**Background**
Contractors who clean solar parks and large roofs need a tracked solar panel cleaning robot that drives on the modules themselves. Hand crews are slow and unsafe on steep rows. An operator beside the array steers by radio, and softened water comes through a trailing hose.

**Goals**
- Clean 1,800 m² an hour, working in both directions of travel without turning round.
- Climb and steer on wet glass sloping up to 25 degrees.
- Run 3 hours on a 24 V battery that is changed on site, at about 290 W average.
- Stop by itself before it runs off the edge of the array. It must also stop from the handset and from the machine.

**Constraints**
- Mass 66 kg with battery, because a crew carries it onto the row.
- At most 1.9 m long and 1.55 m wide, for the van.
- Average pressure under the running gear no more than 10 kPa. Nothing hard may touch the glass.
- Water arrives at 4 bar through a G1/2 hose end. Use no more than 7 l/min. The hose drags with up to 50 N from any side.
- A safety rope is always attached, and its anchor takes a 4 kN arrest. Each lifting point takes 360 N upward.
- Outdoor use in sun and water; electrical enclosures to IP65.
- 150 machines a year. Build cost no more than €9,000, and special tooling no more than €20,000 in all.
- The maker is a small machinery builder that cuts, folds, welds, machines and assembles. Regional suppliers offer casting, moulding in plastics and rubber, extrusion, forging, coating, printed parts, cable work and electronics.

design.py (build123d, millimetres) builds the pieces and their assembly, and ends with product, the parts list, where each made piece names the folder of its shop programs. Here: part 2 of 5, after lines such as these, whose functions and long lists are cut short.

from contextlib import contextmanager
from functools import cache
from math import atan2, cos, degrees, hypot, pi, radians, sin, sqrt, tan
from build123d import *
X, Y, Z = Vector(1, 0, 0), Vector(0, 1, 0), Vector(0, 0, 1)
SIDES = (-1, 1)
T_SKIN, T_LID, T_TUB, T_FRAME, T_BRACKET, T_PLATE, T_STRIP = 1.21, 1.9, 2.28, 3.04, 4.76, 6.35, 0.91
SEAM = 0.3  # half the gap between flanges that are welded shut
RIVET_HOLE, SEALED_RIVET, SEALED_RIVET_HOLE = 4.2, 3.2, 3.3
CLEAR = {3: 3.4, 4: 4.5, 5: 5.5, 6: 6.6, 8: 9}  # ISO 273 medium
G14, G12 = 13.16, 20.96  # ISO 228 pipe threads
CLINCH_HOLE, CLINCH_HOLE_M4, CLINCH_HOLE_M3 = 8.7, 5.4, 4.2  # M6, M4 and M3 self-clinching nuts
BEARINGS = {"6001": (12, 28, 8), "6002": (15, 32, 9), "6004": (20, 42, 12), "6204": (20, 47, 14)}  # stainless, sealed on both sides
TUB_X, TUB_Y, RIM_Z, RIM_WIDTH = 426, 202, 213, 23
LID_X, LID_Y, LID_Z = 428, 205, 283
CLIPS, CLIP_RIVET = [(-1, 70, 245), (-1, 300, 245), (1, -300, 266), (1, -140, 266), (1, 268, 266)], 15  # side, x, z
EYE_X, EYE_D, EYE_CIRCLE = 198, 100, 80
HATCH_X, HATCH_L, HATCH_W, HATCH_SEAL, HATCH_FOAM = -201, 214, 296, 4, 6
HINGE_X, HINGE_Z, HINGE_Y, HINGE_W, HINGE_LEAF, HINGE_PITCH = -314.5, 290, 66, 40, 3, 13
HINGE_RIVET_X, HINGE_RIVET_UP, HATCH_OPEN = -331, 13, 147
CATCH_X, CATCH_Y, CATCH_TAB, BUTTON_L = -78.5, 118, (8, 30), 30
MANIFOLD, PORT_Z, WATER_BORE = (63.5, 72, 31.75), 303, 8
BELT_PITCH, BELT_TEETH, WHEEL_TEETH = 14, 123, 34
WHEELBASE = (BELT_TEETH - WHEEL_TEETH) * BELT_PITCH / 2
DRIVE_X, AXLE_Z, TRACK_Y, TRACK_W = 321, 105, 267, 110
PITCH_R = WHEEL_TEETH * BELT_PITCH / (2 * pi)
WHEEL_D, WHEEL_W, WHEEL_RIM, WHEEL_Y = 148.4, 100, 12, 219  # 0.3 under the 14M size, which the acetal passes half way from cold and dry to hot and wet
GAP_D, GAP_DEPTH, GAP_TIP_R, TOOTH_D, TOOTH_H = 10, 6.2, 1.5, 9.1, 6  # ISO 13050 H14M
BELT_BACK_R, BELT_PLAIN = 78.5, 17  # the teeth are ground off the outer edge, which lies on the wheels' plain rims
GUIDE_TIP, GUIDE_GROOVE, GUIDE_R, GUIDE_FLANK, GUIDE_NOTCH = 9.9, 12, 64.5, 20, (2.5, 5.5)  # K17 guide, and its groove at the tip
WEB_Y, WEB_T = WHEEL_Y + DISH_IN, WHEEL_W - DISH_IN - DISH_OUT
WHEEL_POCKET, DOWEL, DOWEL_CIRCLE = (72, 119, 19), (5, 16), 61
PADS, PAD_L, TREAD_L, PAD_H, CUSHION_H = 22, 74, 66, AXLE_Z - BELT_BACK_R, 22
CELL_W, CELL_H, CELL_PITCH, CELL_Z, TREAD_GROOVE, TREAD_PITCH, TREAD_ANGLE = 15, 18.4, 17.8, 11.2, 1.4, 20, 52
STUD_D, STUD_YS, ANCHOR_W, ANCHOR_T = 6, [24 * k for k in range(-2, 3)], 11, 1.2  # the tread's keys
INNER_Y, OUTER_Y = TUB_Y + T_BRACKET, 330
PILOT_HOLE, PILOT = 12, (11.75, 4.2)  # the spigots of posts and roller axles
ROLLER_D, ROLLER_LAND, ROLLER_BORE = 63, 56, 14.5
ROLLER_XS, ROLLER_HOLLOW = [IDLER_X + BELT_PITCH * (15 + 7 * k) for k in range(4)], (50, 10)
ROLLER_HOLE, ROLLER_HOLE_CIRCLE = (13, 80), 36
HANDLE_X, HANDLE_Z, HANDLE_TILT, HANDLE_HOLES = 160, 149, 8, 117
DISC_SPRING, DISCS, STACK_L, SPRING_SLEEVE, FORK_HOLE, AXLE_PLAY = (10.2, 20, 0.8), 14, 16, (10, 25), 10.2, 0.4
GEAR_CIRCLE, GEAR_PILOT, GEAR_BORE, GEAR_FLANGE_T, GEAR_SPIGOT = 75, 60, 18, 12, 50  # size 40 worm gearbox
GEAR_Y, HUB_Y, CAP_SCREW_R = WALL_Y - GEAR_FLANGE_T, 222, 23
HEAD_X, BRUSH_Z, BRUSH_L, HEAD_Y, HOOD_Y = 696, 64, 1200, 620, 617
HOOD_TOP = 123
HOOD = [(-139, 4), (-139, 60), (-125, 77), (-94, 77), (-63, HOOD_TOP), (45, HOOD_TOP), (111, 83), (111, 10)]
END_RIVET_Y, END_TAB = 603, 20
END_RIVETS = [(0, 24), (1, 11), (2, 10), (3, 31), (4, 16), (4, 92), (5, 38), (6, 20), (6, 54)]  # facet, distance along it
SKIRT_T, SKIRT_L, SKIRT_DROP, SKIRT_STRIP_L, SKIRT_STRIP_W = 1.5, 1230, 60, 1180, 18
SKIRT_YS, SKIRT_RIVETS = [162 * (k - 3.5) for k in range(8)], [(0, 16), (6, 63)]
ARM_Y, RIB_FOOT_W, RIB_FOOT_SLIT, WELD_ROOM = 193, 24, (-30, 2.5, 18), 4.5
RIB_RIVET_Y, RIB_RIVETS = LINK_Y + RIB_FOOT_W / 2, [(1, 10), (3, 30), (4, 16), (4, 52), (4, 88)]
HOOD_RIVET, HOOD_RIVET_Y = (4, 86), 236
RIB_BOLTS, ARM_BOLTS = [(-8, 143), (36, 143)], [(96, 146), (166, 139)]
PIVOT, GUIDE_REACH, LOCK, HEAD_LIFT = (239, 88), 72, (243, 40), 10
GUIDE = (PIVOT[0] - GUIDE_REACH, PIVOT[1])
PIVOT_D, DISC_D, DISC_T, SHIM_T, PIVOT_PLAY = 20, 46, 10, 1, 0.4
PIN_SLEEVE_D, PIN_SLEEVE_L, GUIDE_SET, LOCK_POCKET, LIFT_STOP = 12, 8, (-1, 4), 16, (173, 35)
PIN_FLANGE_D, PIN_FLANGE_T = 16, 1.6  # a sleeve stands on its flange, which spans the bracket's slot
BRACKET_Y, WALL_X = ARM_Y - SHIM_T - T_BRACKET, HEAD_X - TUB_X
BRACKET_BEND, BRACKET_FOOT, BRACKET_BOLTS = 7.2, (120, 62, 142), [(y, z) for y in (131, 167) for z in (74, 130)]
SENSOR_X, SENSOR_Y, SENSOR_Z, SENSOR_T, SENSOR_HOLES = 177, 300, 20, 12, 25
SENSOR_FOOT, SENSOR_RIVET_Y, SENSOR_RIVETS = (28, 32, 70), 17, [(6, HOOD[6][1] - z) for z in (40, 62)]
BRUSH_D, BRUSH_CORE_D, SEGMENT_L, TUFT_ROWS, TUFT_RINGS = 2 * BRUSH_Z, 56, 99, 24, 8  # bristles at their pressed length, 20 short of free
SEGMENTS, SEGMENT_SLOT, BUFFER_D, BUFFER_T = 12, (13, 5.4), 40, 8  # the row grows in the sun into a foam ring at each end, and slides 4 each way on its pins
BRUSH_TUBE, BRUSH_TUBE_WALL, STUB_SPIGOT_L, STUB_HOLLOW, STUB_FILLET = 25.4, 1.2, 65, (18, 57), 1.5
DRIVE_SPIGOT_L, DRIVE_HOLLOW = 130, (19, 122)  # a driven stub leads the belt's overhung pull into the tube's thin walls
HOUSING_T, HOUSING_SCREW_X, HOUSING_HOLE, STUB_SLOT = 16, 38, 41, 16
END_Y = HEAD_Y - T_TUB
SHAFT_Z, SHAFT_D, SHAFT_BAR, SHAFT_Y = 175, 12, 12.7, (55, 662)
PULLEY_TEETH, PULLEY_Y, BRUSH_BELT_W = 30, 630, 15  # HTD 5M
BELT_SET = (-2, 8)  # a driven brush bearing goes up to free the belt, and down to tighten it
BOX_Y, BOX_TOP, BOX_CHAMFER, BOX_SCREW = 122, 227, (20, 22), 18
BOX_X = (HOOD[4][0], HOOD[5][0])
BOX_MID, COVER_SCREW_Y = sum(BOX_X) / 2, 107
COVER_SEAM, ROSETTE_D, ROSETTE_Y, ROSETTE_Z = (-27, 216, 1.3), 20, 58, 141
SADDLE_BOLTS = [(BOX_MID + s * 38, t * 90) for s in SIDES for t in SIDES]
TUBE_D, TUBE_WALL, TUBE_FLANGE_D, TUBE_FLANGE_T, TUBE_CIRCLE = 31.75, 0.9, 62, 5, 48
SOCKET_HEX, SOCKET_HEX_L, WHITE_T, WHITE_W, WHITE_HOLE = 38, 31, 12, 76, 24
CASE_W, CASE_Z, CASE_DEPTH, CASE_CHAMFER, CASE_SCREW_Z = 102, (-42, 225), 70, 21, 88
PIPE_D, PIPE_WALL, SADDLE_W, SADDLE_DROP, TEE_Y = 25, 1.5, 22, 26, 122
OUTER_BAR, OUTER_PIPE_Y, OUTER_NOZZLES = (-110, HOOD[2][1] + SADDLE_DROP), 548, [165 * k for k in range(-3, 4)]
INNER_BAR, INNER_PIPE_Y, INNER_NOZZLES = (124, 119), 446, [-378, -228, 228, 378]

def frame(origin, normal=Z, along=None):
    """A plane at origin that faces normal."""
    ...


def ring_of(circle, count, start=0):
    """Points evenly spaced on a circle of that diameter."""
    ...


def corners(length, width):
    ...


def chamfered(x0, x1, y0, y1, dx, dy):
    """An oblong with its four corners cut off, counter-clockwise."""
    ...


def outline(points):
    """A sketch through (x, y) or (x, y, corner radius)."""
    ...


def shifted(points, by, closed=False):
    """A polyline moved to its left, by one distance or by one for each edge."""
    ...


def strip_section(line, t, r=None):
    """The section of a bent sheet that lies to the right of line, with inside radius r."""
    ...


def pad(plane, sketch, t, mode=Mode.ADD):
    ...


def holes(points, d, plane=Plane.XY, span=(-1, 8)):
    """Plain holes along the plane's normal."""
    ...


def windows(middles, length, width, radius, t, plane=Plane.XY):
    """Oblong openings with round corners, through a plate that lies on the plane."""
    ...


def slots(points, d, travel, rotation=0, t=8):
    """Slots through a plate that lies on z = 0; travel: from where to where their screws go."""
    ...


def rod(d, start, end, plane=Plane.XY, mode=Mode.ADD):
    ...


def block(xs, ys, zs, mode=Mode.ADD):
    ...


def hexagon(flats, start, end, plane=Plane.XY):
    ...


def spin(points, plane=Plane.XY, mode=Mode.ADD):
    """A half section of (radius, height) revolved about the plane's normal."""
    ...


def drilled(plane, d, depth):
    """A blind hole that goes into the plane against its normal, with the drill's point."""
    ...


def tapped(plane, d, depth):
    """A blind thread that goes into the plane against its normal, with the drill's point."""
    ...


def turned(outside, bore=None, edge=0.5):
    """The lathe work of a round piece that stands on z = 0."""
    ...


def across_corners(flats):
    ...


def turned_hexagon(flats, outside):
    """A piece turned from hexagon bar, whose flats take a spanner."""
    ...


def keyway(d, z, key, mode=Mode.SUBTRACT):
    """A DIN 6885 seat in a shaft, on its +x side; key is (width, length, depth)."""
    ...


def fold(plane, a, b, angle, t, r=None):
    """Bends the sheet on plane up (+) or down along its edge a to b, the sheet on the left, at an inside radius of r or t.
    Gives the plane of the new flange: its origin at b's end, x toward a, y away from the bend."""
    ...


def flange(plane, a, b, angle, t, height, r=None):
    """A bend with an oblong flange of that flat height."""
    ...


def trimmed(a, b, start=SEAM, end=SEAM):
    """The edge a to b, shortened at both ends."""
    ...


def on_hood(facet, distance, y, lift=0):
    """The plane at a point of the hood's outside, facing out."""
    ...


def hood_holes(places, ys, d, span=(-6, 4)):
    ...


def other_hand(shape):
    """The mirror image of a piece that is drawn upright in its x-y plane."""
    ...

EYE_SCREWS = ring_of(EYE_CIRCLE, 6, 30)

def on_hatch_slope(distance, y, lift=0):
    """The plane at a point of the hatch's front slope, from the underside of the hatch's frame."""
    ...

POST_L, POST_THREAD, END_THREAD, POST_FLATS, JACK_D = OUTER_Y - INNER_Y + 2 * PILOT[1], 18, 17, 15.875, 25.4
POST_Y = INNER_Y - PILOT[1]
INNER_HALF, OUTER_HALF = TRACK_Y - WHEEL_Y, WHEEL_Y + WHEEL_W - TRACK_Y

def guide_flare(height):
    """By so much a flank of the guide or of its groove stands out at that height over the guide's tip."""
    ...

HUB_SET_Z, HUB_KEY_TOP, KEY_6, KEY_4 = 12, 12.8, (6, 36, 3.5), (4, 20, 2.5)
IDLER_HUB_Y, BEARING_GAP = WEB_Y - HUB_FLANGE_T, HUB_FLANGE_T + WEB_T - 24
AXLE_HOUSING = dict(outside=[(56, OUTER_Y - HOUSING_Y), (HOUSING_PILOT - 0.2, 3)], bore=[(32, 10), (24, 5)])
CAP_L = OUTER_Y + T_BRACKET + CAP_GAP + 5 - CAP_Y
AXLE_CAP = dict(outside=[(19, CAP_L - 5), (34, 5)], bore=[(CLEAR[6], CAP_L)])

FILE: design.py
@cache
def make_axle_housing():
    """Open toward the wheel: the bearing floats in it, and it draws off with the outer plate"""
    with BuildPart() as part:
        turned(**AXLE_HOUSING)
        holes(ring_of(2 * CAP_SCREW_R, 2, 90), 5, span=(0, 12))
    return part.part


def sunk_head(d):
    """The countersink for an ISO 10642 screw."""
    return 2.24 * d + 0.06


def countersink(z, d):
    spin([(0, z), (sunk_head(d) / 2, z), (0, z - sunk_head(d) / 2)], mode=Mode.SUBTRACT)


@cache
def make_axle_cap():
    with BuildPart() as part:
        turned(**AXLE_CAP)
        countersink(CAP_L, 6)
    return part.part


IDLER_START, IDLER_END, IDLER_NOSE = TUB_Y + 0.6, OUTER_Y + T_BRACKET + AXLE_PLAY, 15.9
IDLER_FLATS_L = INNER_Y + 0.5 - IDLER_START
IDLER_AXLE = dict(outside=[(25, IDLER_HUB_Y - IDLER_START), (19.99, OUTER_Y - 0.5 - IDLER_HUB_Y), (IDLER_NOSE, IDLER_END - OUTER_Y + 0.5)])
BEARING_SPACER = dict(outside=[(25, BEARING_GAP)], bore=[(20.2, BEARING_GAP)], edge=0.3)
AXLE_SPACER_L = OUTER_Y - AXLE_PLAY - WEB_Y - WEB_T
AXLE_SPACER = dict(outside=[(25, AXLE_SPACER_L)], bore=[(20.2, AXLE_SPACER_L)], edge=0.3)


@cache
def make_idler_axle():
    """Slides in both plates: its flats keep it from turning, and its washer is screwed onto the nose, clear of the outer plate"""
    with BuildPart() as part:
        turned(**IDLER_AXLE)
        for s in SIDES:
            block((-15, 15), (s * IDLER_NOSE / 2, s * 15), (0, IDLER_FLATS_L), Mode.SUBTRACT)
        tapped(Plane.XY.offset(IDLER_END - IDLER_START), 8, POST_THREAD + 1)
    return part.part


@cache
def make_bearing_spacer():
    with BuildPart() as part:
        turned(**BEARING_SPACER)
    return part.part


@cache
def make_axle_spacer():
    with BuildPart() as part:
        turned(**AXLE_SPACER)
    return part.part


@cache
def make_axle_washer():
    with BuildPart() as part:
        rod(40, 0, T_FRAME)
        holes([(0, 0)], 8.5)
    return part.part


GUIDE_AT, ROLLER_FLARE = INNER_HALF - GUIDE_GROOVE / 2, guide_flare((ROLLER_D - ROLLER_LAND) / 2)
ROLLER = dict(outside=[(ROLLER_D, GUIDE_AT), (ROLLER_LAND, GUIDE_GROOVE), (ROLLER_D, WHEEL_W - GUIDE_AT - GUIDE_GROOVE)],
              bore=[ROLLER_HOLLOW, (ROLLER_BORE, WHEEL_W - ROLLER_HOLLOW[1])], edge=1)
ROLLER_SEAT = WHEEL_W - ROLLER_HOLLOW[1] + 1
ROLLER_AXLE_L, AXLE_FLATS = WHEEL_Y + WHEEL_W + 0.5 - POST_Y, 19.05
ROLLER_AXLE = dict(outside=[PILOT, (across_corners(AXLE_FLATS), ROLLER_AXLE_L - ROLLER_SEAT - PILOT[1] - 3), (18.5, 3), (ROLLER_BORE - 0.25, ROLLER_SEAT)])


@cache
def make_track_roller():
    """The floor of its flared groove runs on the tip of the belt's guide, clear of the teeth and near the middle of its bore."""
    flank = [(ROLLER_LAND / 2, GUIDE_GROOVE / 2), (ROLLER_D / 2, GUIDE_GROOVE / 2 + ROLLER_FLARE)]
    with BuildPart() as part:
        turned(**ROLLER)
        spin([(r, INNER_HALF + s * z) for s in SIDES for r, z in flank[::s]], mode=Mode.SUBTRACT)
        for x, y in ring_of(ROLLER_HOLE_CIRCLE, 6):
            drilled(frame((x, y, ROLLER_HOLLOW[1]), -Z), *ROLLER_HOLE)
    return part.part


@cache
def make_roller_axle():
    with BuildPart() as part:
        turned_hexagon(AXLE_FLATS, **ROLLER_AXLE)
        tapped(frame((0, 0, 0), -Z), 8, POST_THREAD)
        tapped(Plane.XY.offset(ROLLER_AXLE_L), 6, END_THREAD)
    return part.part


def pad_band(length, low, high, middle=0):
    """A stretch of the pad's section between two heights above the belt."""
    return outline([(middle + x, (low + high) / 2 + z) for x, z in corners(length, high - low)])


CELL_MIDDLES, CELL_TOP = [(k - 1.5) * CELL_PITCH for k in range(4)], CELL_Z + CELL_H / 2
PAD_END, STUDS = Plane.XZ.offset(-TRACK_W / 2), [(x, y) for x in CELL_MIDDLES for y in STUD_YS]


def pad_cells():
    return [pad_band(CELL_W, CELL_TOP - CELL_H, CELL_TOP, x) for x in CELL_MIDDLES]


def pad_anchors():
    """The strips of tread that lie under the cells' roofs."""
    return [pad_band(ANCHOR_W, CELL_TOP - ANCHOR_T, CELL_TOP, x) for x in CELL_MIDDLES]


@cache
def cushion_body():
    """The cushion before its cells, with twenty holes in their roofs."""
    with BuildPart() as part:
        pad(PAD_END, pad_band(PAD_L, 0, CUSHION_H), TRACK_W)
        holes(STUDS, STUD_D, span=(CELL_TOP, CUSHION_H))
    return part.part


@cache
def make_cushion_block():
    """Peroxide-cured EPDM, 60 Shore A."""
    with BuildPart() as part:
        add(cushion_body())
        for cell in pad_cells():
            pad(PAD_END, cell, TRACK_W, Mode.SUBTRACT)
    return part.part


@cache
def make_track_pad():
    """Silicone, 45 Shore A, with diamond grooves. It is cured onto the primed cushion, and flows through the roofs into a strip in each cell"""
    with BuildSketch() as lattice:
        for s in SIDES:
            with Locations(Rot(0, 0, s * TREAD_ANGLE)):
                with GridLocations(0, TREAD_PITCH, 1, 8):
                    Rectangle(200, TREAD_GROOVE)
    with BuildPart() as part:
        pad(PAD_END, pad_band(TREAD_L, CUSHION_H, PAD_H), TRACK_W)
        pad(Plane.XY.offset(PAD_H - TREAD_GROOVE), lattice.sketch, TREAD_GROOVE, Mode.SUBTRACT)
        for x, y in STUDS:
            rod(STUD_D, CELL_TOP, CUSHION_H, Plane((x, y, 0)))
        for anchor in pad_anchors():
            pad(PAD_END, anchor, TRACK_W)
    return part.part


# ---------------------------------------------------------------- brush heads

SENSOR_SCREWS = [(SENSOR_X, SENSOR_Z + s * SENSOR_HOLES / 2) for s in SIDES]
SENSOR_FACES = [s * SENSOR_Y + SENSOR_T / 2 for s in SIDES]
SENSOR_RIVET_YS = [y + SENSOR_RIVET_Y for y in SENSOR_FACES]


@cache
def make_hood():
    both = lambda y: (-y, y)
    with BuildPart() as part:
        pad(Plane.XZ.offset(-HOOD_Y), strip_section(HOOD, T_SKIN), 2 * HOOD_Y)
        hood_holes(END_RIVETS, both(END_RIVET_Y), RIVET_HOLE, (-2, 1))
        hood_holes(RIB_RIVETS, both(RIB_RIVET_Y), RIVET_HOLE, (-2, 1))
        hood_holes(SKIRT_RIVETS, SKIRT_YS, RIVET_HOLE, (-2, 1))
        hood_holes([HOOD_RIVET], both(HOOD_RIVET_Y), RIVET_HOLE, (-2, 1))
        hood_holes(SENSOR_RIVETS, SENSOR_RIVET_YS, RIVET_HOLE, (-2, 1))
        holes([(OUTER_BAR[0], y) for y in OUTER_NOZZLES], 13, Plane.XY.offset(HOOD[2][1]), (-2, 1))
        holes(SADDLE_BOLTS, CLEAR[6], Plane.XY.offset(HOOD_TOP), (-2, 1))
    return part.part


@cache
def make_sensor_bracket():
    """Stands off the hood's inner wall between two fans of water, and holds its sensor beyond the reach of the skirt"""
    (width, low, high), root, leg = SENSOR_FOOT, HOOD[6][0] + 2 * T_TUB, Plane.XY.offset(-T_TUB)
    nose = [(SENSOR_X + x, SENSOR_Z + z, 4) for x, z in ((-14, -20), (11, -20), (11, 20))]
    with BuildPart() as part:
        pad(leg, outline([(root, low), (root + 8, low), *nose, (root + 8, high), (root, high)]), T_TUB)
        flange(leg, (root, high), (root, low), -90, T_TUB, width - 2 * T_TUB)
        holes(SENSOR_SCREWS, CLINCH_HOLE_M3, leg)
        holes([(HOOD[6][1] - down, -SENSOR_RIVET_Y) for _, down in SENSOR_RIVETS], RIVET_HOLE, Plane.YZ, (HOOD[6][0], root))
    return part.part


HOUSING_SCREWS = [(s * HOUSING_SCREW_X, 0) for s in SIDES]


@cache
def make_free_end_plate():
    """Closes the hood with seven riveted tabs and carries the brush bearing."""
    line = shifted(HOOD, -T_SKIN - 2 * T_TUB)[::-1]
    setback = {2: (14, SEAM), 3: (SEAM, 14)}
    with BuildPart() as part:
        pad(Plane.XY, outline([*line, (0, -52, 95)]), T_TUB)
        for k in range(len(line) - 1):
            flange(Plane.XY, *trimmed(line[k], line[k + 1], *setback.get(len(line) - 2 - k, (SEAM, SEAM))), -90, T_TUB, END_TAB)
        holes([(0, 0)], 43)
        holes(HOUSING_SCREWS, CLEAR[8])
        for facet, distance in END_RIVETS:
            place = on_hood(facet, distance, 0)
            holes([(0, 0)], RIVET_HOLE, frame((place.origin.X, place.origin.Z, END_RIVET_Y - END_Y), (place.z_dir.X, place.z_dir.Z, 0), Z), (-4.5, 0))
    return part.part


@cache
def make_right_end_plate():
    """Behind a belt case: one slot lets the brush drop out with its drive stub, two set the belt"""
    with BuildPart() as part:
        add(make_free_end_plate())
        block((-STUB_SLOT / 2, STUB_SLOT / 2), (-BRUSH_Z, 0), (0, T_TUB), Mode.SUBTRACT)
        slots(HOUSING_SCREWS, CLEAR[8], BELT_SET, 90)
    return other_hand(part.part)


EDGING_T, EDGING = 3, (-5, 9)  # from below the metal's edge to above it


def end_edging(x0, x1):
    """Rubber that follows the lower edge of a hood's end from x0 to x1, on its outside."""
    ends = shifted(HOOD, -T_SKIN - 2 * T_TUB)
    low, high = ([(ends[0][0], ends[0][1] + up), (0, up - 52, 95), (ends[-1][0], ends[-1][1] + up)] for up in EDGING)
    with BuildPart() as part:
        pad(Plane.XY, outline(low + high[::-1]), EDGING_T)
        block((x0, x1), (-BRUSH_Z, BRUSH_Z), (0, EDGING_T), Mode.INTERSECT)
    return part.part


@cache
def make_end_edging():
    return end_edging(HOOD[0][0], HOOD[-1][0])


@cache
def make_outer_end_edging():
    """Beside a belt case, which has its own edging"""
    return end_edging(HOOD[0][0], -CASE_W / 2 - 5)


@cache
def make_inner_end_edging():
    return end_edging(CASE_W / 2 + 5, HOOD[-1][0])


@cache
def make_outer_skirt():
    with BuildPart() as part:
        half = [(SKIRT_L / 2, -SKIRT_DROP), (SKIRT_L / 2, -SKIRT_STRIP_W), (SKIRT_STRIP_L / 2, -SKIRT_STRIP_W), (SKIRT_STRIP_L / 2, SKIRT_STRIP_W / 2)]
        pad(Plane.XY, outline(half + [(-x, y) for x, y in half[::-1]]), SKIRT_T)
        holes([(y, 0) for y in SKIRT_YS], RIVET_HOLE)
    return part.part


@cache
def make_inner_skirt():
    with BuildPart() as part:
        block((-SKIRT_STRIP_L / 2, SKIRT_STRIP_L / 2), (-SKIRT_DROP, SKIRT_STRIP_W / 2), (0, SKIRT_T))
        holes([(y, 0) for y in SKIRT_YS], RIVET_HOLE)
    return part.part


@cache
def make_skirt_strip():
    with BuildPart() as part:
        pad(Plane.XY, outline([(*p, 2) for p in corners(SKIRT_STRIP_L, SKIRT_STRIP_W)]), T_STRIP)
        holes([(y, 0) for y in SKIRT_YS], RIVET_HOLE)
    return part.part


@cache
def make_hood_rib():
    """Stands on the hood beside its foot, and passes under the outer spray bar."""
    under = [*((*HOOD[k], 2 * T_SKIN) for k in (4, 3, 2)), HOOD[1]]
    with BuildPart() as part:
        pad(Plane.XY, outline([*under, (-149, 68, 5), (-134, 98, 8), (-99, 101), (-74, 154, 14), (50, 156, 8), (50, HOOD_TOP)]), T_BRACKET)
        holes([OUTER_BAR], PIPE_D + 1)
        holes(RIB_BOLTS, CLEAR[6])
    return part.part


@cache
def make_rib_foot():
    line = shifted([HOOD[1], *HOOD[2:5], (HOOD[5][0] - 4, HOOD_TOP)], T_TUB)
    with BuildPart() as part:
        pad(Plane.XZ.offset(-RIB_FOOT_W / 2), strip_section(line, T_TUB, 2 * T_SKIN), RIB_FOOT_W)
        hood_holes(RIB_RIVETS, [0], RIVET_HOLE, (-1, 3))
        windows([(RIB_FOOT_SLIT[0], 0)], *RIB_FOOT_SLIT[1:], 1, T_TUB, Plane.XY.offset(HOOD_TOP))  # shut at both ends, so that one foot serves both sides
    return part.part


@cache
def make_link_plate():
    with BuildPart() as part:
        low = HOOD_TOP + T_TUB + WELD_ROOM  # above the fillet weld between rib and foot
        pad(Plane.XY, outline([(-24, low, 2), (184, low, 2), (184, 149, 4), (158, 174, 10), (62, 174, 30), (20, 157.5, 30), (-24, 157.5, 8)]), T_BRACKET)
        holes([INNER_BAR], PIPE_D + 1)
        holes(RIB_BOLTS + ARM_BOLTS, CLEAR[6])
    return part.part


@cache
def make_head_arm():
    """Swings on the pivot bush; the guide bush in its window is the lower stop, and a screw's head under the bracket the upper one.
    With the head raised to that, the hub of the star knob is screwed into the round end of its slot and holds as a pin."""
    top, bottom = GUIDE[1] + PIVOT_D / 2, GUIDE[1] + GUIDE_SET[0] - 1 - PIVOT_D / 2 - GUIDE_REACH * sin(radians(HEAD_LIFT))
    wall, radius, angle = HOOD[6][0] + 1, hypot(LOCK[0] - PIVOT[0], LOCK[1] - PIVOT[1]), degrees(atan2(LOCK[1] - PIVOT[1], LOCK[0] - PIVOT[0]))
    with BuildPart() as part:
        pad(Plane.XY, outline([(wall, 14, 4), (265, 12, 14), (265, 124, 30), (236, 150, 30), (84, 158, 6), (84, 101, 3), (wall, 84)]), T_BRACKET)
        pad(Plane.XY, outline([(x, z, 12) for x, z in ((128, bottom), (202, bottom), (202, top), (128, top))]), T_BRACKET, Mode.SUBTRACT)
        with BuildSketch() as lock_slot:
            SlotArc(CenterArc(PIVOT, radius, angle - 2, HEAD_LIFT + 2, mode=Mode.PRIVATE), 7)
            with Locations(Pos(*PIVOT) * Rot(0, 0, angle + HEAD_LIFT) * Pos(radius, 0)):
                Circle(LOCK_POCKET / 2)
        pad(Plane.XY, lock_slot.sketch, T_BRACKET, Mode.SUBTRACT)
        holes([PIVOT], PIVOT_D + PIVOT_PLAY)
        holes([INNER_BAR], PIPE_D + 0.6)
        holes(ARM_BOLTS, CLEAR[6])
        holes([LIFT_STOP], 6)
    return part.part


def bracket_leg(end, d):
    """The leg of a head bracket, with holes of d for its pins; the slot for the guide bush sets the bristles' depth from 7 to 23."""
    ledge = PIVOT[1] + (Vector(*LIFT_STOP) - Vector(*PIVOT)).rotate(Axis.Z, -HEAD_LIFT).Y + HEADS["ISO4762"][6][0] / 2
    with BuildSketch() as leg:
        add(outline([(GUIDE[0] - 16, ledge, 4), (186, ledge, 4), (196, 12, 8), (end, 12, 4), (end, BRACKET_FOOT[2]), (216, BRACKET_FOOT[2], 8), (182, 110, 20), (GUIDE[0] - 16, 106, 8)]))
        with Locations(PIVOT):
            Circle(d / 2, mode=Mode.SUBTRACT)
        with Locations((GUIDE[0], GUIDE[1] + sum(GUIDE_SET) / 2)):
            SlotCenterToCenter(GUIDE_SET[1] - GUIDE_SET[0], d, rotation=90, mode=Mode.SUBTRACT)
        with Locations(LOCK):
            Circle(CLINCH_HOLE / 2, mode=Mode.SUBTRACT)
    return leg.sketch


@cache
def make_left_head_bracket():
    end, (inner, low, high) = WALL_X - T_BRACKET - BRACKET_BEND, BRACKET_FOOT
    with BuildPart() as part:
        pad(Plane.XY, bracket_leg(end, 8.4), T_BRACKET)
        flange(Plane.XY, (end, low), (end, high), -90, T_BRACKET, BRACKET_Y - BRACKET_BEND - inner, BRACKET_BEND)
        holes([(z, y - BRACKET_Y) for y, z in BRACKET_BOLTS], CLEAR[6], Plane.YZ, (end, WALL_X))
    return part.part


@cache
def make_right_head_bracket():
    return other_hand(make_left_head_bracket())


@cache
def make_slide_shim():
    with BuildPart() as part:
        pad(Plane.XY, bracket_leg(WALL_X - T_BRACKET - BRACKET_BEND, PIN_FLANGE_D + PIVOT_PLAY), SHIM_T)
    return part.part


BOLT_MIDDLE = tuple(sum(v) / 4 for v in zip(*BRACKET_BOLTS))


def bracket_plate(t, d, middles=()):
    with BuildPart() as part:
        pad(Plane.XY, outline([(*p, 3) for p in corners(58, 78)]), t)
        windows(middles, 36, 34, 8, t)
        holes([(y - BOLT_MIDDLE[0], z - BOLT_MIDDLE[1]) for y, z in BRACKET_BOLTS], d)
    return part.part


@cache
def make_clamp_plate():
    return bracket_plate(T_SKIN, CLEAR[6])


@cache
def make_nut_plate():
    return bracket_plate(T_PLATE, 6, [(0, 0)])


BUSH_SEAT = PIN_SLEEVE_L - SHIM_T - 0.2  # the screw clamps the steel sleeve, and the bush turns on it
BUSH_RECESS = PIN_FLANGE_T - SHIM_T + 0.2  # clears the sleeve's flange
PIVOT_BUSH = dict(outside=[(PIVOT_D, T_BRACKET + PIVOT_PLAY), (DISC_D, DISC_T)],
                  bore=[(PIN_FLANGE_D + PIVOT_PLAY, BUSH_RECESS), (PIN_SLEEVE_D + 0.2, BUSH_SEAT - BUSH_RECESS), (15, T_BRACKET + PIVOT_PLAY + DISC_T - BUSH_SEAT)], edge=0.3)


@cache
def make_pivot_bush():
    with BuildPart() as part:
        turned(**PIVOT_BUSH)
    return part.part

SEGMENT_YS = [SEGMENT_L * (k - (SEGMENTS - 1) / 2) for k in range(SEGMENTS)]
PIN_Y, PIN_D = SEGMENT_YS[-1], 5


@cache
def make_brush_tube():
    with BuildPart() as part:
        end = Plane.XY.offset(-BRUSH_L / 2)
        pad(end, outline(corners(BRUSH_TUBE, BRUSH_TUBE)), BRUSH_L)
        pad(end, outline(corners(BRUSH_TUBE - 2 * BRUSH_TUBE_WALL, BRUSH_TUBE - 2 * BRUSH_TUBE_WALL)), BRUSH_L, Mode.SUBTRACT)
        holes([(0, s * PIN_Y) for s in SIDES], PIN_D + 0.2, Plane.YZ, (-BRUSH_TUBE, BRUSH_TUBE))
    return part.part


@cache
def make_brush_buffer():
    """Squeezed by a quarter between the last segment and the stub's collar, it keeps the row closed"""
    with BuildPart() as part:
        rod(BUFFER_D, 0, BUFFER_T)
        windows([(0, 0)], BRUSH_TUBE, BRUSH_TUBE, 1, BUFFER_T)
    return part.part


STUB_Y, DRIVE_STUB_Y, BRUSH_SEAT_Y = BRUSH_L / 2 - STUB_SPIGOT_L, BRUSH_L / 2 - DRIVE_SPIGOT_L, END_Y - 14
STUB = [(BRUSH_TUBE - 2 * BRUSH_TUBE_WALL - 0.15, STUB_SPIGOT_L), (31, 1.5), (26, BRUSH_SEAT_Y - BRUSH_L / 2 - 1.5)]
FREE_STUB = dict(outside=[*STUB, (20.01, 13.7)])
DRIVE_STUB = dict(outside=[(STUB[0][0], DRIVE_SPIGOT_L), *STUB[1:], (20.01, 14), (SHAFT_D - 0.02, SHAFT_Y[1] - END_Y)])
PULLEY_KEY_Y = PULLEY_Y + 16
BRUSH_CAP = dict(outside=[(25, 17)], bore=[(CLEAR[6], 17)])


@cache
def make_free_stub():
    with BuildPart() as part:
        turned(**FREE_STUB)
        drilled(frame((0, 0, 0), -Z), *STUB_HOLLOW)
        rod(PIN_D, -20, 20, frame((0, 0, PIN_Y - STUB_Y), X), Mode.SUBTRACT)
        tapped(Plane.XY.offset(END_Y - 0.3 - STUB_Y), 6, END_THREAD)
    return part.part


@cache
def make_drive_stub():
    with BuildPart() as part:
        turned(**DRIVE_STUB)
        shoulder = part.edges().filter_by(GeomType.CIRCLE).filter_by_position(Axis.Z, END_Y - DRIVE_STUB_Y - 0.01, END_Y - DRIVE_STUB_Y + 0.01)
        fillet(shoulder.sort_by(SortBy.RADIUS)[0], STUB_FILLET)
        drilled(frame((0, 0, 0), -Z), *DRIVE_HOLLOW)
        rod(PIN_D, -20, 20, frame((0, 0, PIN_Y - DRIVE_STUB_Y), X), Mode.SUBTRACT)
        keyway(SHAFT_D, PULLEY_KEY_Y - DRIVE_STUB_Y, KEY_4)
    return part.part


@cache
def make_brush_cap():
    with BuildPart() as part:
        turned(**BRUSH_CAP)
        countersink(17, 6)
    return part.part


def housing_outline():
    """Two ears and a round middle, joined by tangents."""
    big, small = 30, 10
    lean = (big - small) / HOUSING_SCREW_X
    with BuildSketch() as sketch:
        Circle(big)
        with Locations(*HOUSING_SCREWS):
            Circle(small)
        for s in SIDES:
            add(outline([(s * (x + r * lean), t * r * sqrt(1 - lean ** 2)) for x, r, t in ((0, big, 1), (HOUSING_SCREW_X, small, 1), (HOUSING_SCREW_X, small, -1), (0, big, -1))]))
    return sketch.sketch


def bearing_seat(top, number, through):
    """A bearing's pocket from the face at top, with a lead-in, and a plain hole behind it."""
    _, d, width = BEARINGS[number]
    spin([(0, 0), (through / 2, 0), (through / 2, top - width), (d / 2, top - width), (d / 2, top - 0.4), (d / 2 + 0.4, top), (0, top)], mode=Mode.SUBTRACT)


@cache
def make_brush_housing():
    with BuildPart() as part:
        pad(Plane.XY, housing_outline(), HOUSING_T)
        bearing_seat(HOUSING_T, "6204", HOUSING_HOLE)
        holes(HOUSING_SCREWS, 8, span=(0, HOUSING_T))
    return part.part


BOX_SCREWS = corners(2 * BOX_SCREW, 2 * BOX_SCREW)


def box_line(inset=0):
    """The motor cover's section, from its outer foot over the top."""
    (x0, x1), (dx, dz), low = BOX_X, BOX_CHAMFER, HOOD_TOP + 1
    return shifted([(x0, low), (x0, BOX_TOP - dz), (x0 + dx, BOX_TOP), (x1 - dx, BOX_TOP), (x1, BOX_TOP - dz), (x1, low)], -inset)


@cache
def make_motor_saddle():
    """Floor and both end walls of the motor box, with a tab on each for the cover."""
    line, bend_y, start = box_line(T_SKIN + 0.3), BOX_Y - 2 * T_FRAME, HOOD_TOP + 2 * T_FRAME
    x0, x1, top = line[0][0], line[-1][0], BOX_TOP - T_SKIN - 2 * T_FRAME - start
    with BuildPart() as part:
        floor = Plane.XY.offset(HOOD_TOP)
        pad(floor, outline([(x0, -bend_y), (x1, -bend_y), (x1, bend_y), (x0, bend_y)]), T_FRAME)
        for a, b in (((x0, -bend_y), (x1, -bend_y)), ((x1, bend_y), (x0, bend_y))):
            wall, width, shoulder = fold(floor, a, b, 90, T_FRAME), x1 - x0, line[1][1] - start
            cut = (top - shoulder) * BOX_CHAMFER[0] / BOX_CHAMFER[1]
            pad(wall, outline([(0, 0), (width, 0), (width, shoulder), (width - cut, top), (cut, top), (0, shoulder)]), T_FRAME)
            flange(wall, (width - cut - 7, top), (cut + 7, top), 90, T_FRAME, 17)
        both = dict(plane=Plane.XZ, span=(-BOX_Y, BOX_Y))
        holes([(0, SHAFT_Z)], 24, **both)
        holes([(x, SHAFT_Z + z) for x, z in BOX_SCREWS], CLEAR[5], **both)
        holes(SADDLE_BOLTS, CLINCH_HOLE, floor)
        pad(floor, outline([(BOX_MID + x, y, 12) for x, y in corners(76, 140)]), T_FRAME, Mode.SUBTRACT)
        holes([(BOX_MID, s * COVER_SCREW_Y) for s in SIDES], CLINCH_HOLE_M4, Plane.XY.offset(BOX_TOP), (-6, 0))
    return part.part


@cache
def make_motor_cover():
    slots = [(6.5 * k, y) for k in range(-3, 4) for y in (-84, -68, -52, -36, 88)]
    wide_slots = [(9 * k, -16 + 16.5 * row) for k in (-1, 0, 1) for row in range(6)]
    with BuildSketch() as vents:
        for points, width in ((slots, 3), (wide_slots, 5)):
            with Locations(*points):
                SlotOverall(13, width, rotation=90)
        with Locations((COVER_SEAM[0], 0)):
            SlotOverall(*COVER_SEAM[1:], rotation=90)
    with BuildPart() as part:
        pad(Plane.XZ.offset(-BOX_Y), strip_section(box_line(), T_SKIN), 2 * BOX_Y)
        pad(Plane((BOX_MID, 0, BOX_TOP - T_SKIN)), vents.sketch, T_SKIN, Mode.SUBTRACT)
        holes([(s * ROSETTE_Y, ROSETTE_Z) for s in SIDES], ROSETTE_D, Plane.YZ, BOX_X)
        holes([(BOX_MID, s * COVER_SCREW_Y) for s in SIDES], CLEAR[4], Plane.XY.offset(BOX_TOP), (-2, 0))
    return part.part


MOTOR_Y, MOTOR_KEY_Y, UPPER_SEAT_Y = BOX_Y - T_FRAME, 80, HEAD_Y - 8
CROSS_SHAFT = dict(outside=[(SHAFT_D - 0.02, MOTOR_Y - SHAFT_Y[0]), (SHAFT_BAR, UPPER_SEAT_Y - MOTOR_Y), (SHAFT_D + 0.01, 9), (SHAFT_D - 0.02, SHAFT_Y[1] - UPPER_SEAT_Y - 9)], edge=0.3)


@cache
def make_cross_shaft():
    """It carries no thrust, and is located by the pressed ring of its bearing"""
    with BuildPart() as part:
        turned(**CROSS_SHAFT)
        for y in (MOTOR_KEY_Y, PULLEY_KEY_Y):
            keyway(SHAFT_D, y - SHAFT_Y[0], KEY_4)
    return part.part


TUBE_Y = (BOX_Y + TUBE_FLANGE_T + 0.5, HEAD_Y - WHITE_T - 2.5)
TUBE_FLANGE = dict(outside=[(TUBE_FLANGE_D, TUBE_FLANGE_T), (37, 6)], bore=[(24, 2), (TUBE_D + 0.15, TUBE_FLANGE_T + 4)])
TUBE_SOCKET = dict(outside=[(TUBE_FLANGE_D, TUBE_FLANGE_T), (44, SOCKET_HEX_L)], bore=[(24, TUBE_FLANGE_T), (TUBE_D + 0.15, SOCKET_HEX_L)])


@cache
def make_cross_tube():
    with BuildPart() as part:
        rod(TUBE_D, 0, TUBE_Y[1] - TUBE_Y[0])
        rod(TUBE_D - 2 * TUBE_WALL, 0, TUBE_Y[1] - TUBE_Y[0], mode=Mode.SUBTRACT)
    return part.part


@cache
def make_tube_flange():
    with BuildPart() as part:
        turned(**TUBE_FLANGE)
        holes(ring_of(TUBE_CIRCLE, 6), CLEAR[5])
    return part.part


def socket_hexagon():
    return outline(ring_of(SOCKET_HEX / cos(pi / 6), 6))


@cache
def make_tube_socket():
    with BuildSketch() as flats:
        Circle(TUBE_FLANGE_D / 2)
        add(socket_hexagon(), mode=Mode.SUBTRACT)
    with BuildPart() as part:
        turned(**TUBE_SOCKET)
        pad(Plane.XY.offset(TUBE_FLANGE_T), flats.sketch, SOCKET_HEX_L, Mode.SUBTRACT)
        holes(BOX_SCREWS, CLEAR[5], span=(0, TUBE_FLANGE_T))
    return part.part


TUBE_SCREWS = ring_of(TUBE_CIRCLE, 2)


def arch_outline():
    with BuildSketch() as sketch:
        Circle(WHITE_W / 2)
        Rectangle(WHITE_W, SHAFT_Z - HOOD_TOP - 0.5, align=(Align.CENTER, Align.MAX))
    return sketch.sketch


@cache
def make_bearing_plate():
    with BuildPart() as part:
        pad(Plane.XY, arch_outline(), WHITE_T)
        bearing_seat(WHITE_T, "6001", WHITE_HOLE)
        holes(TUBE_SCREWS, CLEAR[5], span=(0, WHITE_T))
    return part.part


def case_outline(inset):
    return shifted(chamfered(-CASE_W / 2, CASE_W / 2, *CASE_Z, CASE_CHAMFER, CASE_CHAMFER), inset, closed=True)


CASE_SCREW_Y = 15


@cache
def make_case_plate():
    """The belt case's back, with a tab on each side for the cover and a slot for the brush's stub. The bearing's screws slide in it to set the belt."""
    line, root = case_outline(T_SKIN + 0.6), CASE_W / 2 - T_SKIN - 2 * T_FRAME
    low, high = CASE_SCREW_Z - 15, CASE_SCREW_Z + 15
    with BuildPart() as part:
        pad(Plane.XY, outline([(*p, 2) for p in line]), T_FRAME)
        for s in SIDES:
            notch = [(CASE_W, low - 3), (root - 2, low - 3), (root - 2, low), (root, low), (root, high), (root - 2, high), (root - 2, high + 3), (CASE_W, high + 3)]
            pad(Plane.XY, outline([(s * x, z) for x, z in notch]), T_FRAME, Mode.SUBTRACT)
            flange(Plane.XY, *[(s * root, low), (s * root, high)][::s], 90, T_FRAME, 17)
        holes([(0, 0)], 30)
        block((-STUB_SLOT / 2, STUB_SLOT / 2), (-BRUSH_Z, 0), (0, T_FRAME), Mode.SUBTRACT)
        holes([(0, SHAFT_Z)], 23)
        windows([(0, 72)], 60, 84, 12, T_FRAME)  # shut by the hood's end plate
        slots(HOUSING_SCREWS, CLEAR[8], BELT_SET, 90)
        holes([(x, SHAFT_Z + z) for x, z in TUBE_SCREWS], CLEAR[5])
        holes([(CASE_SCREW_Z, CASE_SCREW_Y)], CLINCH_HOLE_M4, Plane.YZ, (-CASE_W, CASE_W))
    return part.part


@cache
def make_case_cover():
    """Eight flanges, welded at the corners."""
    base, face = case_outline(2 * T_SKIN), Plane.XY.offset(CASE_DEPTH - T_SKIN)
    with BuildPart() as part:
        pad(face, outline(base), T_SKIN)
        for k in range(8):
            a, b = trimmed(base[k], base[(k + 1) % 8])
            flange(face, a, b, -90, T_SKIN, CASE_DEPTH - 2 * T_SKIN)
        holes([(CASE_SCREW_Z, CASE_SCREW_Y)], CLEAR[4], Plane.YZ, (-CASE_W, CASE_W))
    return part.part


@cache
def make_case_edging():
    """Rubber under the case cover and round its two lower corners"""
    with BuildPart() as part:
        pad(Plane.XY, outline(case_outline(0)[:4] + case_outline(-EDGING_T)[3::-1]), CASE_DEPTH)
    return part.part


PIPE_PORT = 8


def spray_pipe(half, nozzles):
    """Along y, with a port over each nozzle and one on top for the tee."""
    with BuildPart() as part:
        rod(PIPE_D, -half, half, Plane.XZ)
        rod(PIPE_D - 2 * PIPE_WALL, -half, half, Plane.XZ, Mode.SUBTRACT)
        holes([(0, y) for y in nozzles], PIPE_PORT, span=(-PIPE_D, 0))
        holes([(0, TEE_Y)], PIPE_PORT, span=(0, PIPE_D))
    return part.part


@cache
def make_outer_spray_pipe():
    return spray_pipe(OUTER_PIPE_Y, OUTER_NOZZLES)


@cache
def make_inner_spray_pipe():
    return spray_pipe(INNER_PIPE_Y, INNER_NOZZLES)


# ---------------------------------------------------------------- standard parts

HEADS = {"ISO4762": {3: (5.5, 3), 4: (7, 4), 5: (8.5, 5), 6: (10, 6), 8: (13, 8)},
         "ISO7380": {3: (5.7, 1.65), 4: (7.6, 2.2), 5: (9.5, 2.75), 6: (10.5, 3.3), 8: (14, 4.4)},
         "ISO4017": {6: (10, 4), 8: (13, 5.3)},
         "ISO10642": {5: (11.2, 3.1), 6: (13.44, 3.72)}}
KEYS = {"ISO4762": {3: 2.5, 4: 3, 5: 4, 6: 5, 8: 6}, "ISO7380": {3: 2, 4: 2.5, 5: 3, 6: 4, 8: 5}, "ISO10642": {5: 3, 6: 4}, "ISO4026": {4: 2, 5: 2.5, 6: 3}}
NUTS = {"ISO7040": {5: (8, 4.7, 6.2), 6: (10, 5.2, 7), 8: (13, 6.8, 9.2)}, "ISO4032": {5: (8, 4.7, 4.7), 8: (13, 6.8, 6.8)}, "ISO4035": {12: (18, 6, 6)}}


@cache
def make_screw(standard, d, length):
    lead = min(0.6, 0.12 * d)
    across, high = HEADS.get(standard, {}).get(d, (d, 0))
    top = high if standard in ("ISO4762", "ISO7380") else 0
    head = {"ISO4762": [(d / 2, 0), (across / 2, 0), (across / 2, 0.9 * high), (0.45 * across, high), (0, high)],
            "ISO7380": [(d / 2, 0), (across / 2, 0), (across / 2, 0.2 * high), (0.41 * across, 0.65 * high), (0.25 * across, high), (0, high)],
            "ISO10642": [(d / 2, -high), (across / 2, 0), (0, 0)]}.get(standard, [(d / 2, 0), (0, 0)])
    with BuildPart() as part:
        spin([(0, -length), (d / 2 - lead, -length), (d / 2, lead - length), *head])
        if standard == "ISO4017":
            hexagon(across, 0, high)
        else:
            key = KEYS[standard][d]
            pad(Plane.XY.offset(top - 0.55 * key), outline(ring_of(key / cos(pi / 6), 6)), key, Mode.SUBTRACT)
    return part.part


@cache
def make_nut(standard, d):
    flats, high, total = NUTS[standard][d]
    with BuildPart() as part:
        hexagon(flats, 0, high)
        if total > high:
            rod(0.92 * flats, high, total)
        rod(d, 0, total, mode=Mode.SUBTRACT)
    return part.part


@cache
def make_ring(bore, outside, high):
    """A washer, spacer or seal."""
    with BuildPart() as part:
        rod(outside, 0, high)
        rod(bore, 0, high, mode=Mode.SUBTRACT)
    return part.part


@cache
def make_pin_sleeve():
    with BuildPart() as part:
        rod(PIN_FLANGE_D, 0, PIN_FLANGE_T)
        rod(PIN_SLEEVE_D, 0, PIN_SLEEVE_L)
        rod(8.2, 0, PIN_SLEEVE_L, mode=Mode.SUBTRACT)
    return part.part


@cache
def make_clinch_nut(d, shank, body, high, floor=0):
    """With a floor it is closed at its far end."""
    end = [(0, high), (0, high - floor), (d / 2, high - floor)] if floor else [(d / 2, high)]
    with BuildPart() as part:
        spin([(d / 2, -0.9), (shank / 2, -0.9), (shank / 2, 0), (body / 2, 0), (body / 2, high), *end])
    return part.part


@cache
def make_rivet(d, grip):
    """A blind rivet as set: domed head, bulb behind the sheets."""
    with BuildPart() as part:
        spin([(0.2 * d, 0.33 * d), (0.6 * d, 0.3 * d), (d, 0.08 * d), (d, 0), (d / 2, 0), (d / 2, -grip), (0.72 * d, -grip),
              (0.72 * d, -grip - 0.4 * d), (0.4 * d, -grip - 0.7 * d), (0, -grip - 0.7 * d), (0, -1), (0.2 * d, -1)])
    return part.part


@cache
def make_bearing(number, ring):
    bore, outside, width = BEARINGS[number]
    land = bore + 0.32 * (outside - bore)
    return make_ring(bore, land, width) if ring == "inner" else make_ring(land + 0.6, outside, width)


@cache
def make_key(key):
    with BuildPart() as part:
        with BuildSketch():
            SlotOverall(key[1], key[0])
        extrude(amount=key[0])
    return part.part


@cache
def make_spring_stack():
    """Discs in series at their fitted length, drawn as one piece"""
    (bore, outside, t), pitch = DISC_SPRING, STACK_L / DISCS
    rims = [(r, k * pitch + z) for k in range(0, DISCS + 1, 2) for r, z in ((outside / 2, -t), (outside / 2, t), (bore / 2 + 0.6, pitch))]
    eyes = [(r, k * pitch + z) for k in range(1, DISCS, 2) for r, z in ((outside / 2 - 0.6, -pitch), (bore / 2, -t), (bore / 2, t))]
    with BuildPart() as part:
        spin([(outside / 2, 0), *rims[1:-2], (outside / 2, STACK_L), (outside / 2 - 0.6, STACK_L), *eyes[::-1]])
    return part.part


@cache
def make_dowel():
    with BuildPart() as part:
        turned([DOWEL])
    return part.part


@cache
def make_vent_rosette():
    with BuildPart() as part:
        spin([(0, 0.3), (8.5, 0.3), (8.5, -3), (ROSETTE_D / 2 - 0.7, -3), (ROSETTE_D / 2 - 0.3, -2), (ROSETTE_D / 2 - 0.3, 0), (12.5, 0), (12, 1.4), (10.5, 1.4), (10, 1), (0, 1)])
        holes([(0, 0), *ring_of(7.5, 6), *ring_of(14, 12)], 2.6)
    return part.part


@cache
def make_o_ring():
    with BuildPart() as part:
        Torus((12.5 + 2) / 2, 1)
    return part.part


@cache
def make_signal_socket():
    """Panel socket with the lead's plug in it"""
    with BuildPart() as part:
        spin([(0, -10), (6, -10), (6, 0), (8.5, 0), (8.5, 3), (7.3, 3), (7.3, 16), (5.5, 18), (5.5, 34), (4, 40), (0, 40)])
    return part.part


@cache
def make_wall_plug():
    with BuildPart() as part:
        spin([(0, -10), (6, -10), (6, 0), (7.5, 0), (7.5, 3), (0, 3)])
    return part.part


# ---------------------------------------------------------------- bought units

def belt_path(s, span, r, pitch_r):
    """The point at radius r and its outward angle, s along the pitch line from the far end of the wheel on +x; the wheels are span apart."""
    quarter = pi * pitch_r / 2
    half = 2 * quarter + span
    turn, s = divmod(s, half)
    way = -1 if turn % 2 else 1
    angle = s / pitch_r if s < quarter else pi / 2 + max(s - quarter - span, 0) / pitch_r
    x = span / 2 - min(max(s - quarter, 0), span)
    return way * (x + r * cos(angle)), way * r * sin(angle), degrees(angle) + 180 * (turn % 2)


def belt_loop(span, inner, outer):
    with BuildSketch() as loop:
        SlotCenterToCenter(span, 2 * outer)
        SlotCenterToCenter(span, 2 * inner, mode=Mode.SUBTRACT)
    return loop.sketch


def belt_teeth(span, r, pitch_r, pitch, count, d):
    with BuildSketch() as teeth:
        with Locations(*[belt_path(k * pitch, span, r, pitch_r)[:2] for k in range(count)]):
            Circle(d / 2)
    return teeth.sketch


@cache
def make_track_belt():
    """Its tapered guide is notched between the teeth, so that it doesn't spread on the wheels."""
    land, (notch_w, notch_h) = WHEEL_D / 2 + 0.02, GUIDE_NOTCH
    section = outline([(r, s * (GUIDE_TIP / 2 + guide_flare(r - GUIDE_R))) for s in SIDES for r in (GUIDE_R, land + 1)[::s]])
    notches = [belt_path((k + 0.5) * BELT_PITCH, WHEELBASE, GUIDE_R, PITCH_R) for k in range(BELT_TEETH)]
    with BuildPart() as part:
        for s in SIDES:
            end = Plane((s * WHEELBASE / 2, 0, 0), x_dir=Y * -s, z_dir=X * -s)
            revolve(end * section, Axis(end.origin, Z), 180)
            pad(end, section, WHEELBASE)
        with Locations(*[Pos(x, y) * Rot(0, 0, angle) for x, y, angle in notches]):
            Box(2 * notch_h, notch_w, 30, mode=Mode.SUBTRACT)
        pad(Plane.XY.offset(-TRACK_W / 2), belt_loop(WHEELBASE, land, BELT_BACK_R), TRACK_W)
        pad(Plane.XY.offset(-TRACK_W / 2), belt_teeth(WHEELBASE, land - TOOTH_H + TOOTH_D / 2, PITCH_R, BELT_PITCH, BELT_TEETH, TOOTH_D), TRACK_W - BELT_PLAIN)
    return part.part


PULLEY_R = PULLEY_TEETH * 5 / (2 * pi)
PULLEY_TIP, PULLEY_GROOVE_R = PULLEY_R - 0.57, PULLEY_R - 1.2


@cache
def make_brush_belt():
    with BuildPart() as part:
        pad(Plane.XY, belt_loop(SHAFT_Z, PULLEY_TIP + 0.02, PULLEY_TIP + 1.9), BRUSH_BELT_W)
        pad(Plane.XY, belt_teeth(SHAFT_Z, PULLEY_GROOVE_R, PULLEY_R, 5, PULLEY_TEETH + 2 * SHAFT_Z // 5, 2.8), BRUSH_BELT_W)
    return part.part


@cache
def make_pulley():
    with BuildPart() as part:
        spin([(6, 0), (26, 0), (26, 1.5), (PULLEY_TIP, 1.5), (PULLEY_TIP, 18.5), (26, 18.5), (26, 20), (16, 20), (16, 31), (6, 31)])
        holes(ring_of(2 * PULLEY_GROOVE_R, PULLEY_TEETH, 90), 3.1, span=(1.5, 18.5))
        block((0, 7.8), (-2, 2), (0, 31), Mode.SUBTRACT)
        rod(4, 0, 16, frame((0, 0, 23.5), X), Mode.SUBTRACT)
    return part.part


@cache
def make_track_gearmotor(s):
    """Worm gearbox with its output face on z = 0 and the motor above the shaft, toward -x; s is the side"""
    worm = frame((0, -s * 40, -35.5), -X)
    with BuildPart() as part:
        pad(Plane.XY.offset(-71), outline([(x, -s * y, 8) for x, y in ((-50, -50), (50, -50), (50, 71), (-50, 71))]), 71)
        rod(GEAR_PILOT - 0.03, 0, 2.5)
        rod(56, 50, 62, worm)
        pad(worm.offset(62), outline([(*p, 8) for p in corners(80, 80)]), 10)
        rod(76, 72, 136, worm)
        rod(62, 136, 164, worm)
        rod(30.2, -71, 3, mode=Mode.SUBTRACT)
        rod(60.4, -45.6, -25.4, mode=Mode.SUBTRACT)
        holes(ring_of(GEAR_CIRCLE, 4, 45), 6, span=(-14, 0))
    return part.part


@cache
def make_track_gear_output():
    with BuildPart() as part:
        rod(30, -71, 2)
        rod(60, -45.5, -25.5)
        rod(GEAR_BORE, -71, 2, mode=Mode.SUBTRACT)
        block((0, 11.8), (-3, 3), (-71, 2), Mode.SUBTRACT)
    return part.part


MOTOR_L, BLIND_SHAFT_L = 192, 80


@cache
def make_brush_gearmotor():
    """Its hollow shaft ends inside the shut case, as only one side is driven"""
    end = [(0, -MOTOR_L), (0, -BLIND_SHAFT_L - 1), (10.1, -BLIND_SHAFT_L - 1)]
    with BuildPart() as part:
        spin([(10.1, 0), (34, 0), (34, -62), (32, -62), (32, -165), (26, -170), (26, -MOTOR_L), *end, (10.1, -24.1), (24.2, -24.1), (24.2, -13.9), (10.1, -13.9)])
        holes(BOX_SCREWS, 5, span=(-12, 0))
    return part.part


@cache
def make_brush_gear_output():
    with BuildPart() as part:
        rod(20, -BLIND_SHAFT_L, 0)
        rod(48, -24, -14)
        rod(SHAFT_D, -2 * MOTOR_Y, 0, mode=Mode.SUBTRACT)
        block((0, 7.8), (-2, 2), (-2 * MOTOR_Y, 0), Mode.SUBTRACT)
    return part.part


@cache
def make_brush_segment():
    """A tufted core on a square bore; its rows wind one pitch, so that the segments make a spiral."""
    root, tip, step = BRUSH_CORE_D / 2 - 1, BRUSH_D / 2 - 0.1, SEGMENT_L / TUFT_RINGS
    with BuildSketch() as tufts:
        with PolarLocations(0, TUFT_ROWS):
            Polygon((root, -1.5), (tip, -3.5), (tip, 3.5), (root, 1.5), align=None)
    with BuildSketch() as pin_slot:
        SlotOverall(*SEGMENT_SLOT, rotation=90)
    with BuildPart() as part:
        rod(BRUSH_CORE_D, -SEGMENT_L / 2, SEGMENT_L / 2)
        rings = [Pos(0, 0, (k + 0.5) * step - SEGMENT_L / 2 - 3) * Rot(0, 0, 360 / TUFT_ROWS * (k + 0.5) / TUFT_RINGS) * tufts.sketch for k in range(TUFT_RINGS)]
        extrude([face for ring in rings for face in ring.faces()], amount=6, dir=Z)
        block(*[(-BRUSH_TUBE / 2 - 0.1, BRUSH_TUBE / 2 + 0.1)] * 2, (-SEGMENT_L, SEGMENT_L), Mode.SUBTRACT)
        pad(Plane.YZ.offset(-BRUSH_D / 2), pin_slot.sketch, BRUSH_D, Mode.SUBTRACT)
    return part.part


@cache
def make_star_knob():
    with BuildPart() as part:
        spin([(0, -16), (2.4, -16), (3, -15.4), (3, 0), (7.5, 0), (8.5, 12), (16, 14), (16, 20), (12, 23), (0, 23.5)])
        holes(ring_of(41, 6), 14, span=(10, 25))
        spin([(3, 22.5), (4, 22.5), (4, 24), (3, 24)], mode=Mode.SUBTRACT)  # round the steel stud's head
    return part.part


@cache
def make_handle():
    half = HANDLE_HOLES / 2
    with BuildPart() as part:
        side = [(half + 13, 0), (half + 11, 20), (half - 2, 38, 8), (2 - half, 38, 8), (-half - 11, 20), (-half - 13, 0),
                (12 - half, 0), (17 - half, 27, 6), (half - 17, 27, 6), (half - 12, 0)]
        pad(Plane.XZ.offset(-13), outline(side), 26)
        holes([(-half, 0), (half, 0)], 8.5, span=(0, 7))
        for s in SIDES:
            windows([(s * (half + 8), 0)], 32, 17, 8, 26, Plane.XY.offset(6))
        holes([(-half, 0), (half, 0)], 14.5, span=(6, 40))
    return part.part


HATCH_AT = Vector(HATCH_X, 0, LID_Z + HATCH_SEAL)
HINGE_AT = Vector(HINGE_X, 0, HINGE_Z)


@cache
def make_hinge_fixed_leaf():
    """About its pin, which lies along y; the open hatch rests on its rivets."""
    foot = LID_Z - HINGE_Z
    with BuildPart() as part:
        pad(Plane.XY.offset(foot), outline([(-25, -HINGE_W / 2, 4), (-1, -HINGE_W / 2), (-1, HINGE_W / 2), (-25, HINGE_W / 2, 4)]), HINGE_LEAF)
        block((-5, 1), (-10.2, 10.2), (foot + 1.5, 0), Mode.SUBTRACT)
        for s in SIDES:
            rod(9, s * 10.2, s * HINGE_W / 2, Plane.XZ)
        rod(4, -HINGE_W / 2, HINGE_W / 2, Plane.XZ)
        holes([(HINGE_RIVET_X - HINGE_X, k * HINGE_PITCH) for k in (-1, 0, 1)], SEALED_RIVET_HOLE, span=(foot, 0))
    return part.part


@cache
def make_hinge_moving_leaf():
    leaf = on_hatch_slope(0, 0)
    leaf = frame(leaf.origin + HATCH_AT - HINGE_AT, leaf.z_dir, leaf.x_dir)
    root = leaf.origin + leaf.z_dir * HINGE_LEAF
    with BuildPart() as part:
        pad(leaf, outline([(2, -HINGE_W / 2), (24, -HINGE_W / 2, 4), (24, HINGE_W / 2, 4), (2, HINGE_W / 2)]), HINGE_LEAF)
        neck = [(0, 0), (leaf.origin.X - 1, leaf.origin.Z - 0.5), *((p.X, p.Z) for p in (leaf.origin + leaf.x_dir * 3 + leaf.z_dir * 0.3, root + leaf.x_dir * 3)), (0, 4)]
        pad(Plane.XZ.offset(-10), outline(neck), 20)
        rod(9, -10, 10, Plane.XZ)
        rod(4.1, -10, 10, Plane.XZ, Mode.SUBTRACT)
        holes([(HINGE_RIVET_UP, k * HINGE_PITCH) for k in (-1, 0, 1)], SEALED_RIVET_HOLE, leaf)
    return part.part


BUTTON_Z = HATCH_SEAL + T_BRACKET


@cache
def make_catch_stud():
    with BuildPart() as part:
        spin([(0, -10), (2.5, -10), (2.5, 0), (6, 0), (6, BUTTON_Z), (2.5, BUTTON_Z), (2.5, BUTTON_Z + 2.5), (4, BUTTON_Z + 2.5), (4, BUTTON_Z + 4), (0, BUTTON_Z + 4)])
    return part.part


@cache
def make_turn_button():
    with BuildPart() as part:
        with BuildSketch(Plane.XY.offset(BUTTON_Z)):
            SlotOverall(BUTTON_L, 12)
        extrude(amount=4)
        for s in SIDES:  # the ramps that draw the hatch down on its foam
            pad(Plane.YZ.offset(-BUTTON_L / 2), outline([(s * 1.5, BUTTON_Z), (s * 6, BUTTON_Z), (s * 6, BUTTON_Z + 2.6)]), BUTTON_L, Mode.SUBTRACT)
        rod(5.1, BUTTON_Z, BUTTON_Z + 4, mode=Mode.SUBTRACT)
        rod(8.1, BUTTON_Z + 2.45, BUTTON_Z + 4, mode=Mode.SUBTRACT)
    return part.part


@cache
def make_lifting_eye():
    """A round flush plate with a folding ring, for the safety rope."""
    with BuildPart() as part:
        spin([(0, 0), (EYE_D / 2, 0), (EYE_D / 2, 2.5), (EYE_D / 2 - 2, 4), (31, 4), (29, 1), (0, 1)])
        with Locations((0, 0, 3.4)):
            Torus(22, 2.8)
        rod(7, -27, 27, frame((-8, 0, 3.6), Y))
        holes(EYE_SCREWS, CLEAR[6])
        for x, y in EYE_SCREWS:
            spin([(0, 0), (sunk_head(6) / 2, 0), (0, -sunk_head(6) / 2)], Plane((x, y, 4)), Mode.SUBTRACT)
    return part.part


@cache
def make_tube_clip():
    with BuildPart() as part:
        pad(Plane.XY, outline([(x, y - 4, 4) for x, y in corners(26, 36)]), HINGE_LEAF)
        pad(Plane.YZ.offset(-8), outline([(-10, HINGE_LEAF), (12, HINGE_LEAF), (8, 18, 4), (-8, 18, 4)]), 16)
        rod(10.4, -9, 9, frame((0, 0, 10), X), Mode.SUBTRACT)
        holes([(0, -CLIP_RIVET)], SEALED_RIVET_HOLE)
    return part.part


def push_in(start, plane=Plane.XY):
    """The hexagon and collet of a push-in fitting for 10 mm tube."""
    hexagon(17, start, start + 9, plane)
    rod(15, start + 9, start + 26, plane)
    rod(10.2, start + 8, start + 26, plane, Mode.SUBTRACT)


NECK_L, BRANCH_Z = 21, 50
TEE_RUN_Y = MANIFOLD[1] / 2 + BRANCH_Z


def port_neck():
    """G1/4, long enough to reach the manifold through the mast's wall."""
    spin([(0, -8), (G14 / 2, -8), (G14 / 2, 0), (8, 0), (8, 2), (6.8, 2), (6.8, NECK_L), (0, NECK_L)])


@cache
def make_tube_fitting():
    with BuildPart() as part:
        port_neck()
        push_in(NECK_L)
        rod(WATER_BORE, -8, NECK_L + 12, mode=Mode.SUBTRACT)
    return part.part


@cache
def make_tee_stud():
    with BuildPart() as part:
        port_neck()
        hexagon(17, NECK_L, NECK_L + 9)
        rod(11, NECK_L + 9, NECK_L + 19)
        rod(WATER_BORE, -8, NECK_L + 19, mode=Mode.SUBTRACT)
    return part.part


@cache
def make_branch_tee():
    """Swivels on its stud, and stands still while that is screwed in."""
    run = frame((0, 0, BRANCH_Z), X)
    with BuildPart() as part:
        rod(15, NECK_L + 9, BRANCH_Z)
        rod(16, -24, 24, run)
        for s in SIDES:
            rod(10.2, s * 9, s * 24, run, Mode.SUBTRACT)
        rod(WATER_BORE, -10, 10, run, Mode.SUBTRACT)
        rod(11, NECK_L + 9, NECK_L + 19, mode=Mode.SUBTRACT)
        rod(WATER_BORE - 0.5, NECK_L + 19, BRANCH_Z, mode=Mode.SUBTRACT)
    return part.part


@cache
def make_grommet():
    with BuildPart() as part:
        spin([(8.2, -1.5), (11.5, -1.5), (11.5, 0), (9.5, 0), (9.5, T_FRAME), (11.5, T_FRAME), (11.5, T_FRAME + 1.5), (8.2, T_FRAME + 1.5)])
    return part.part
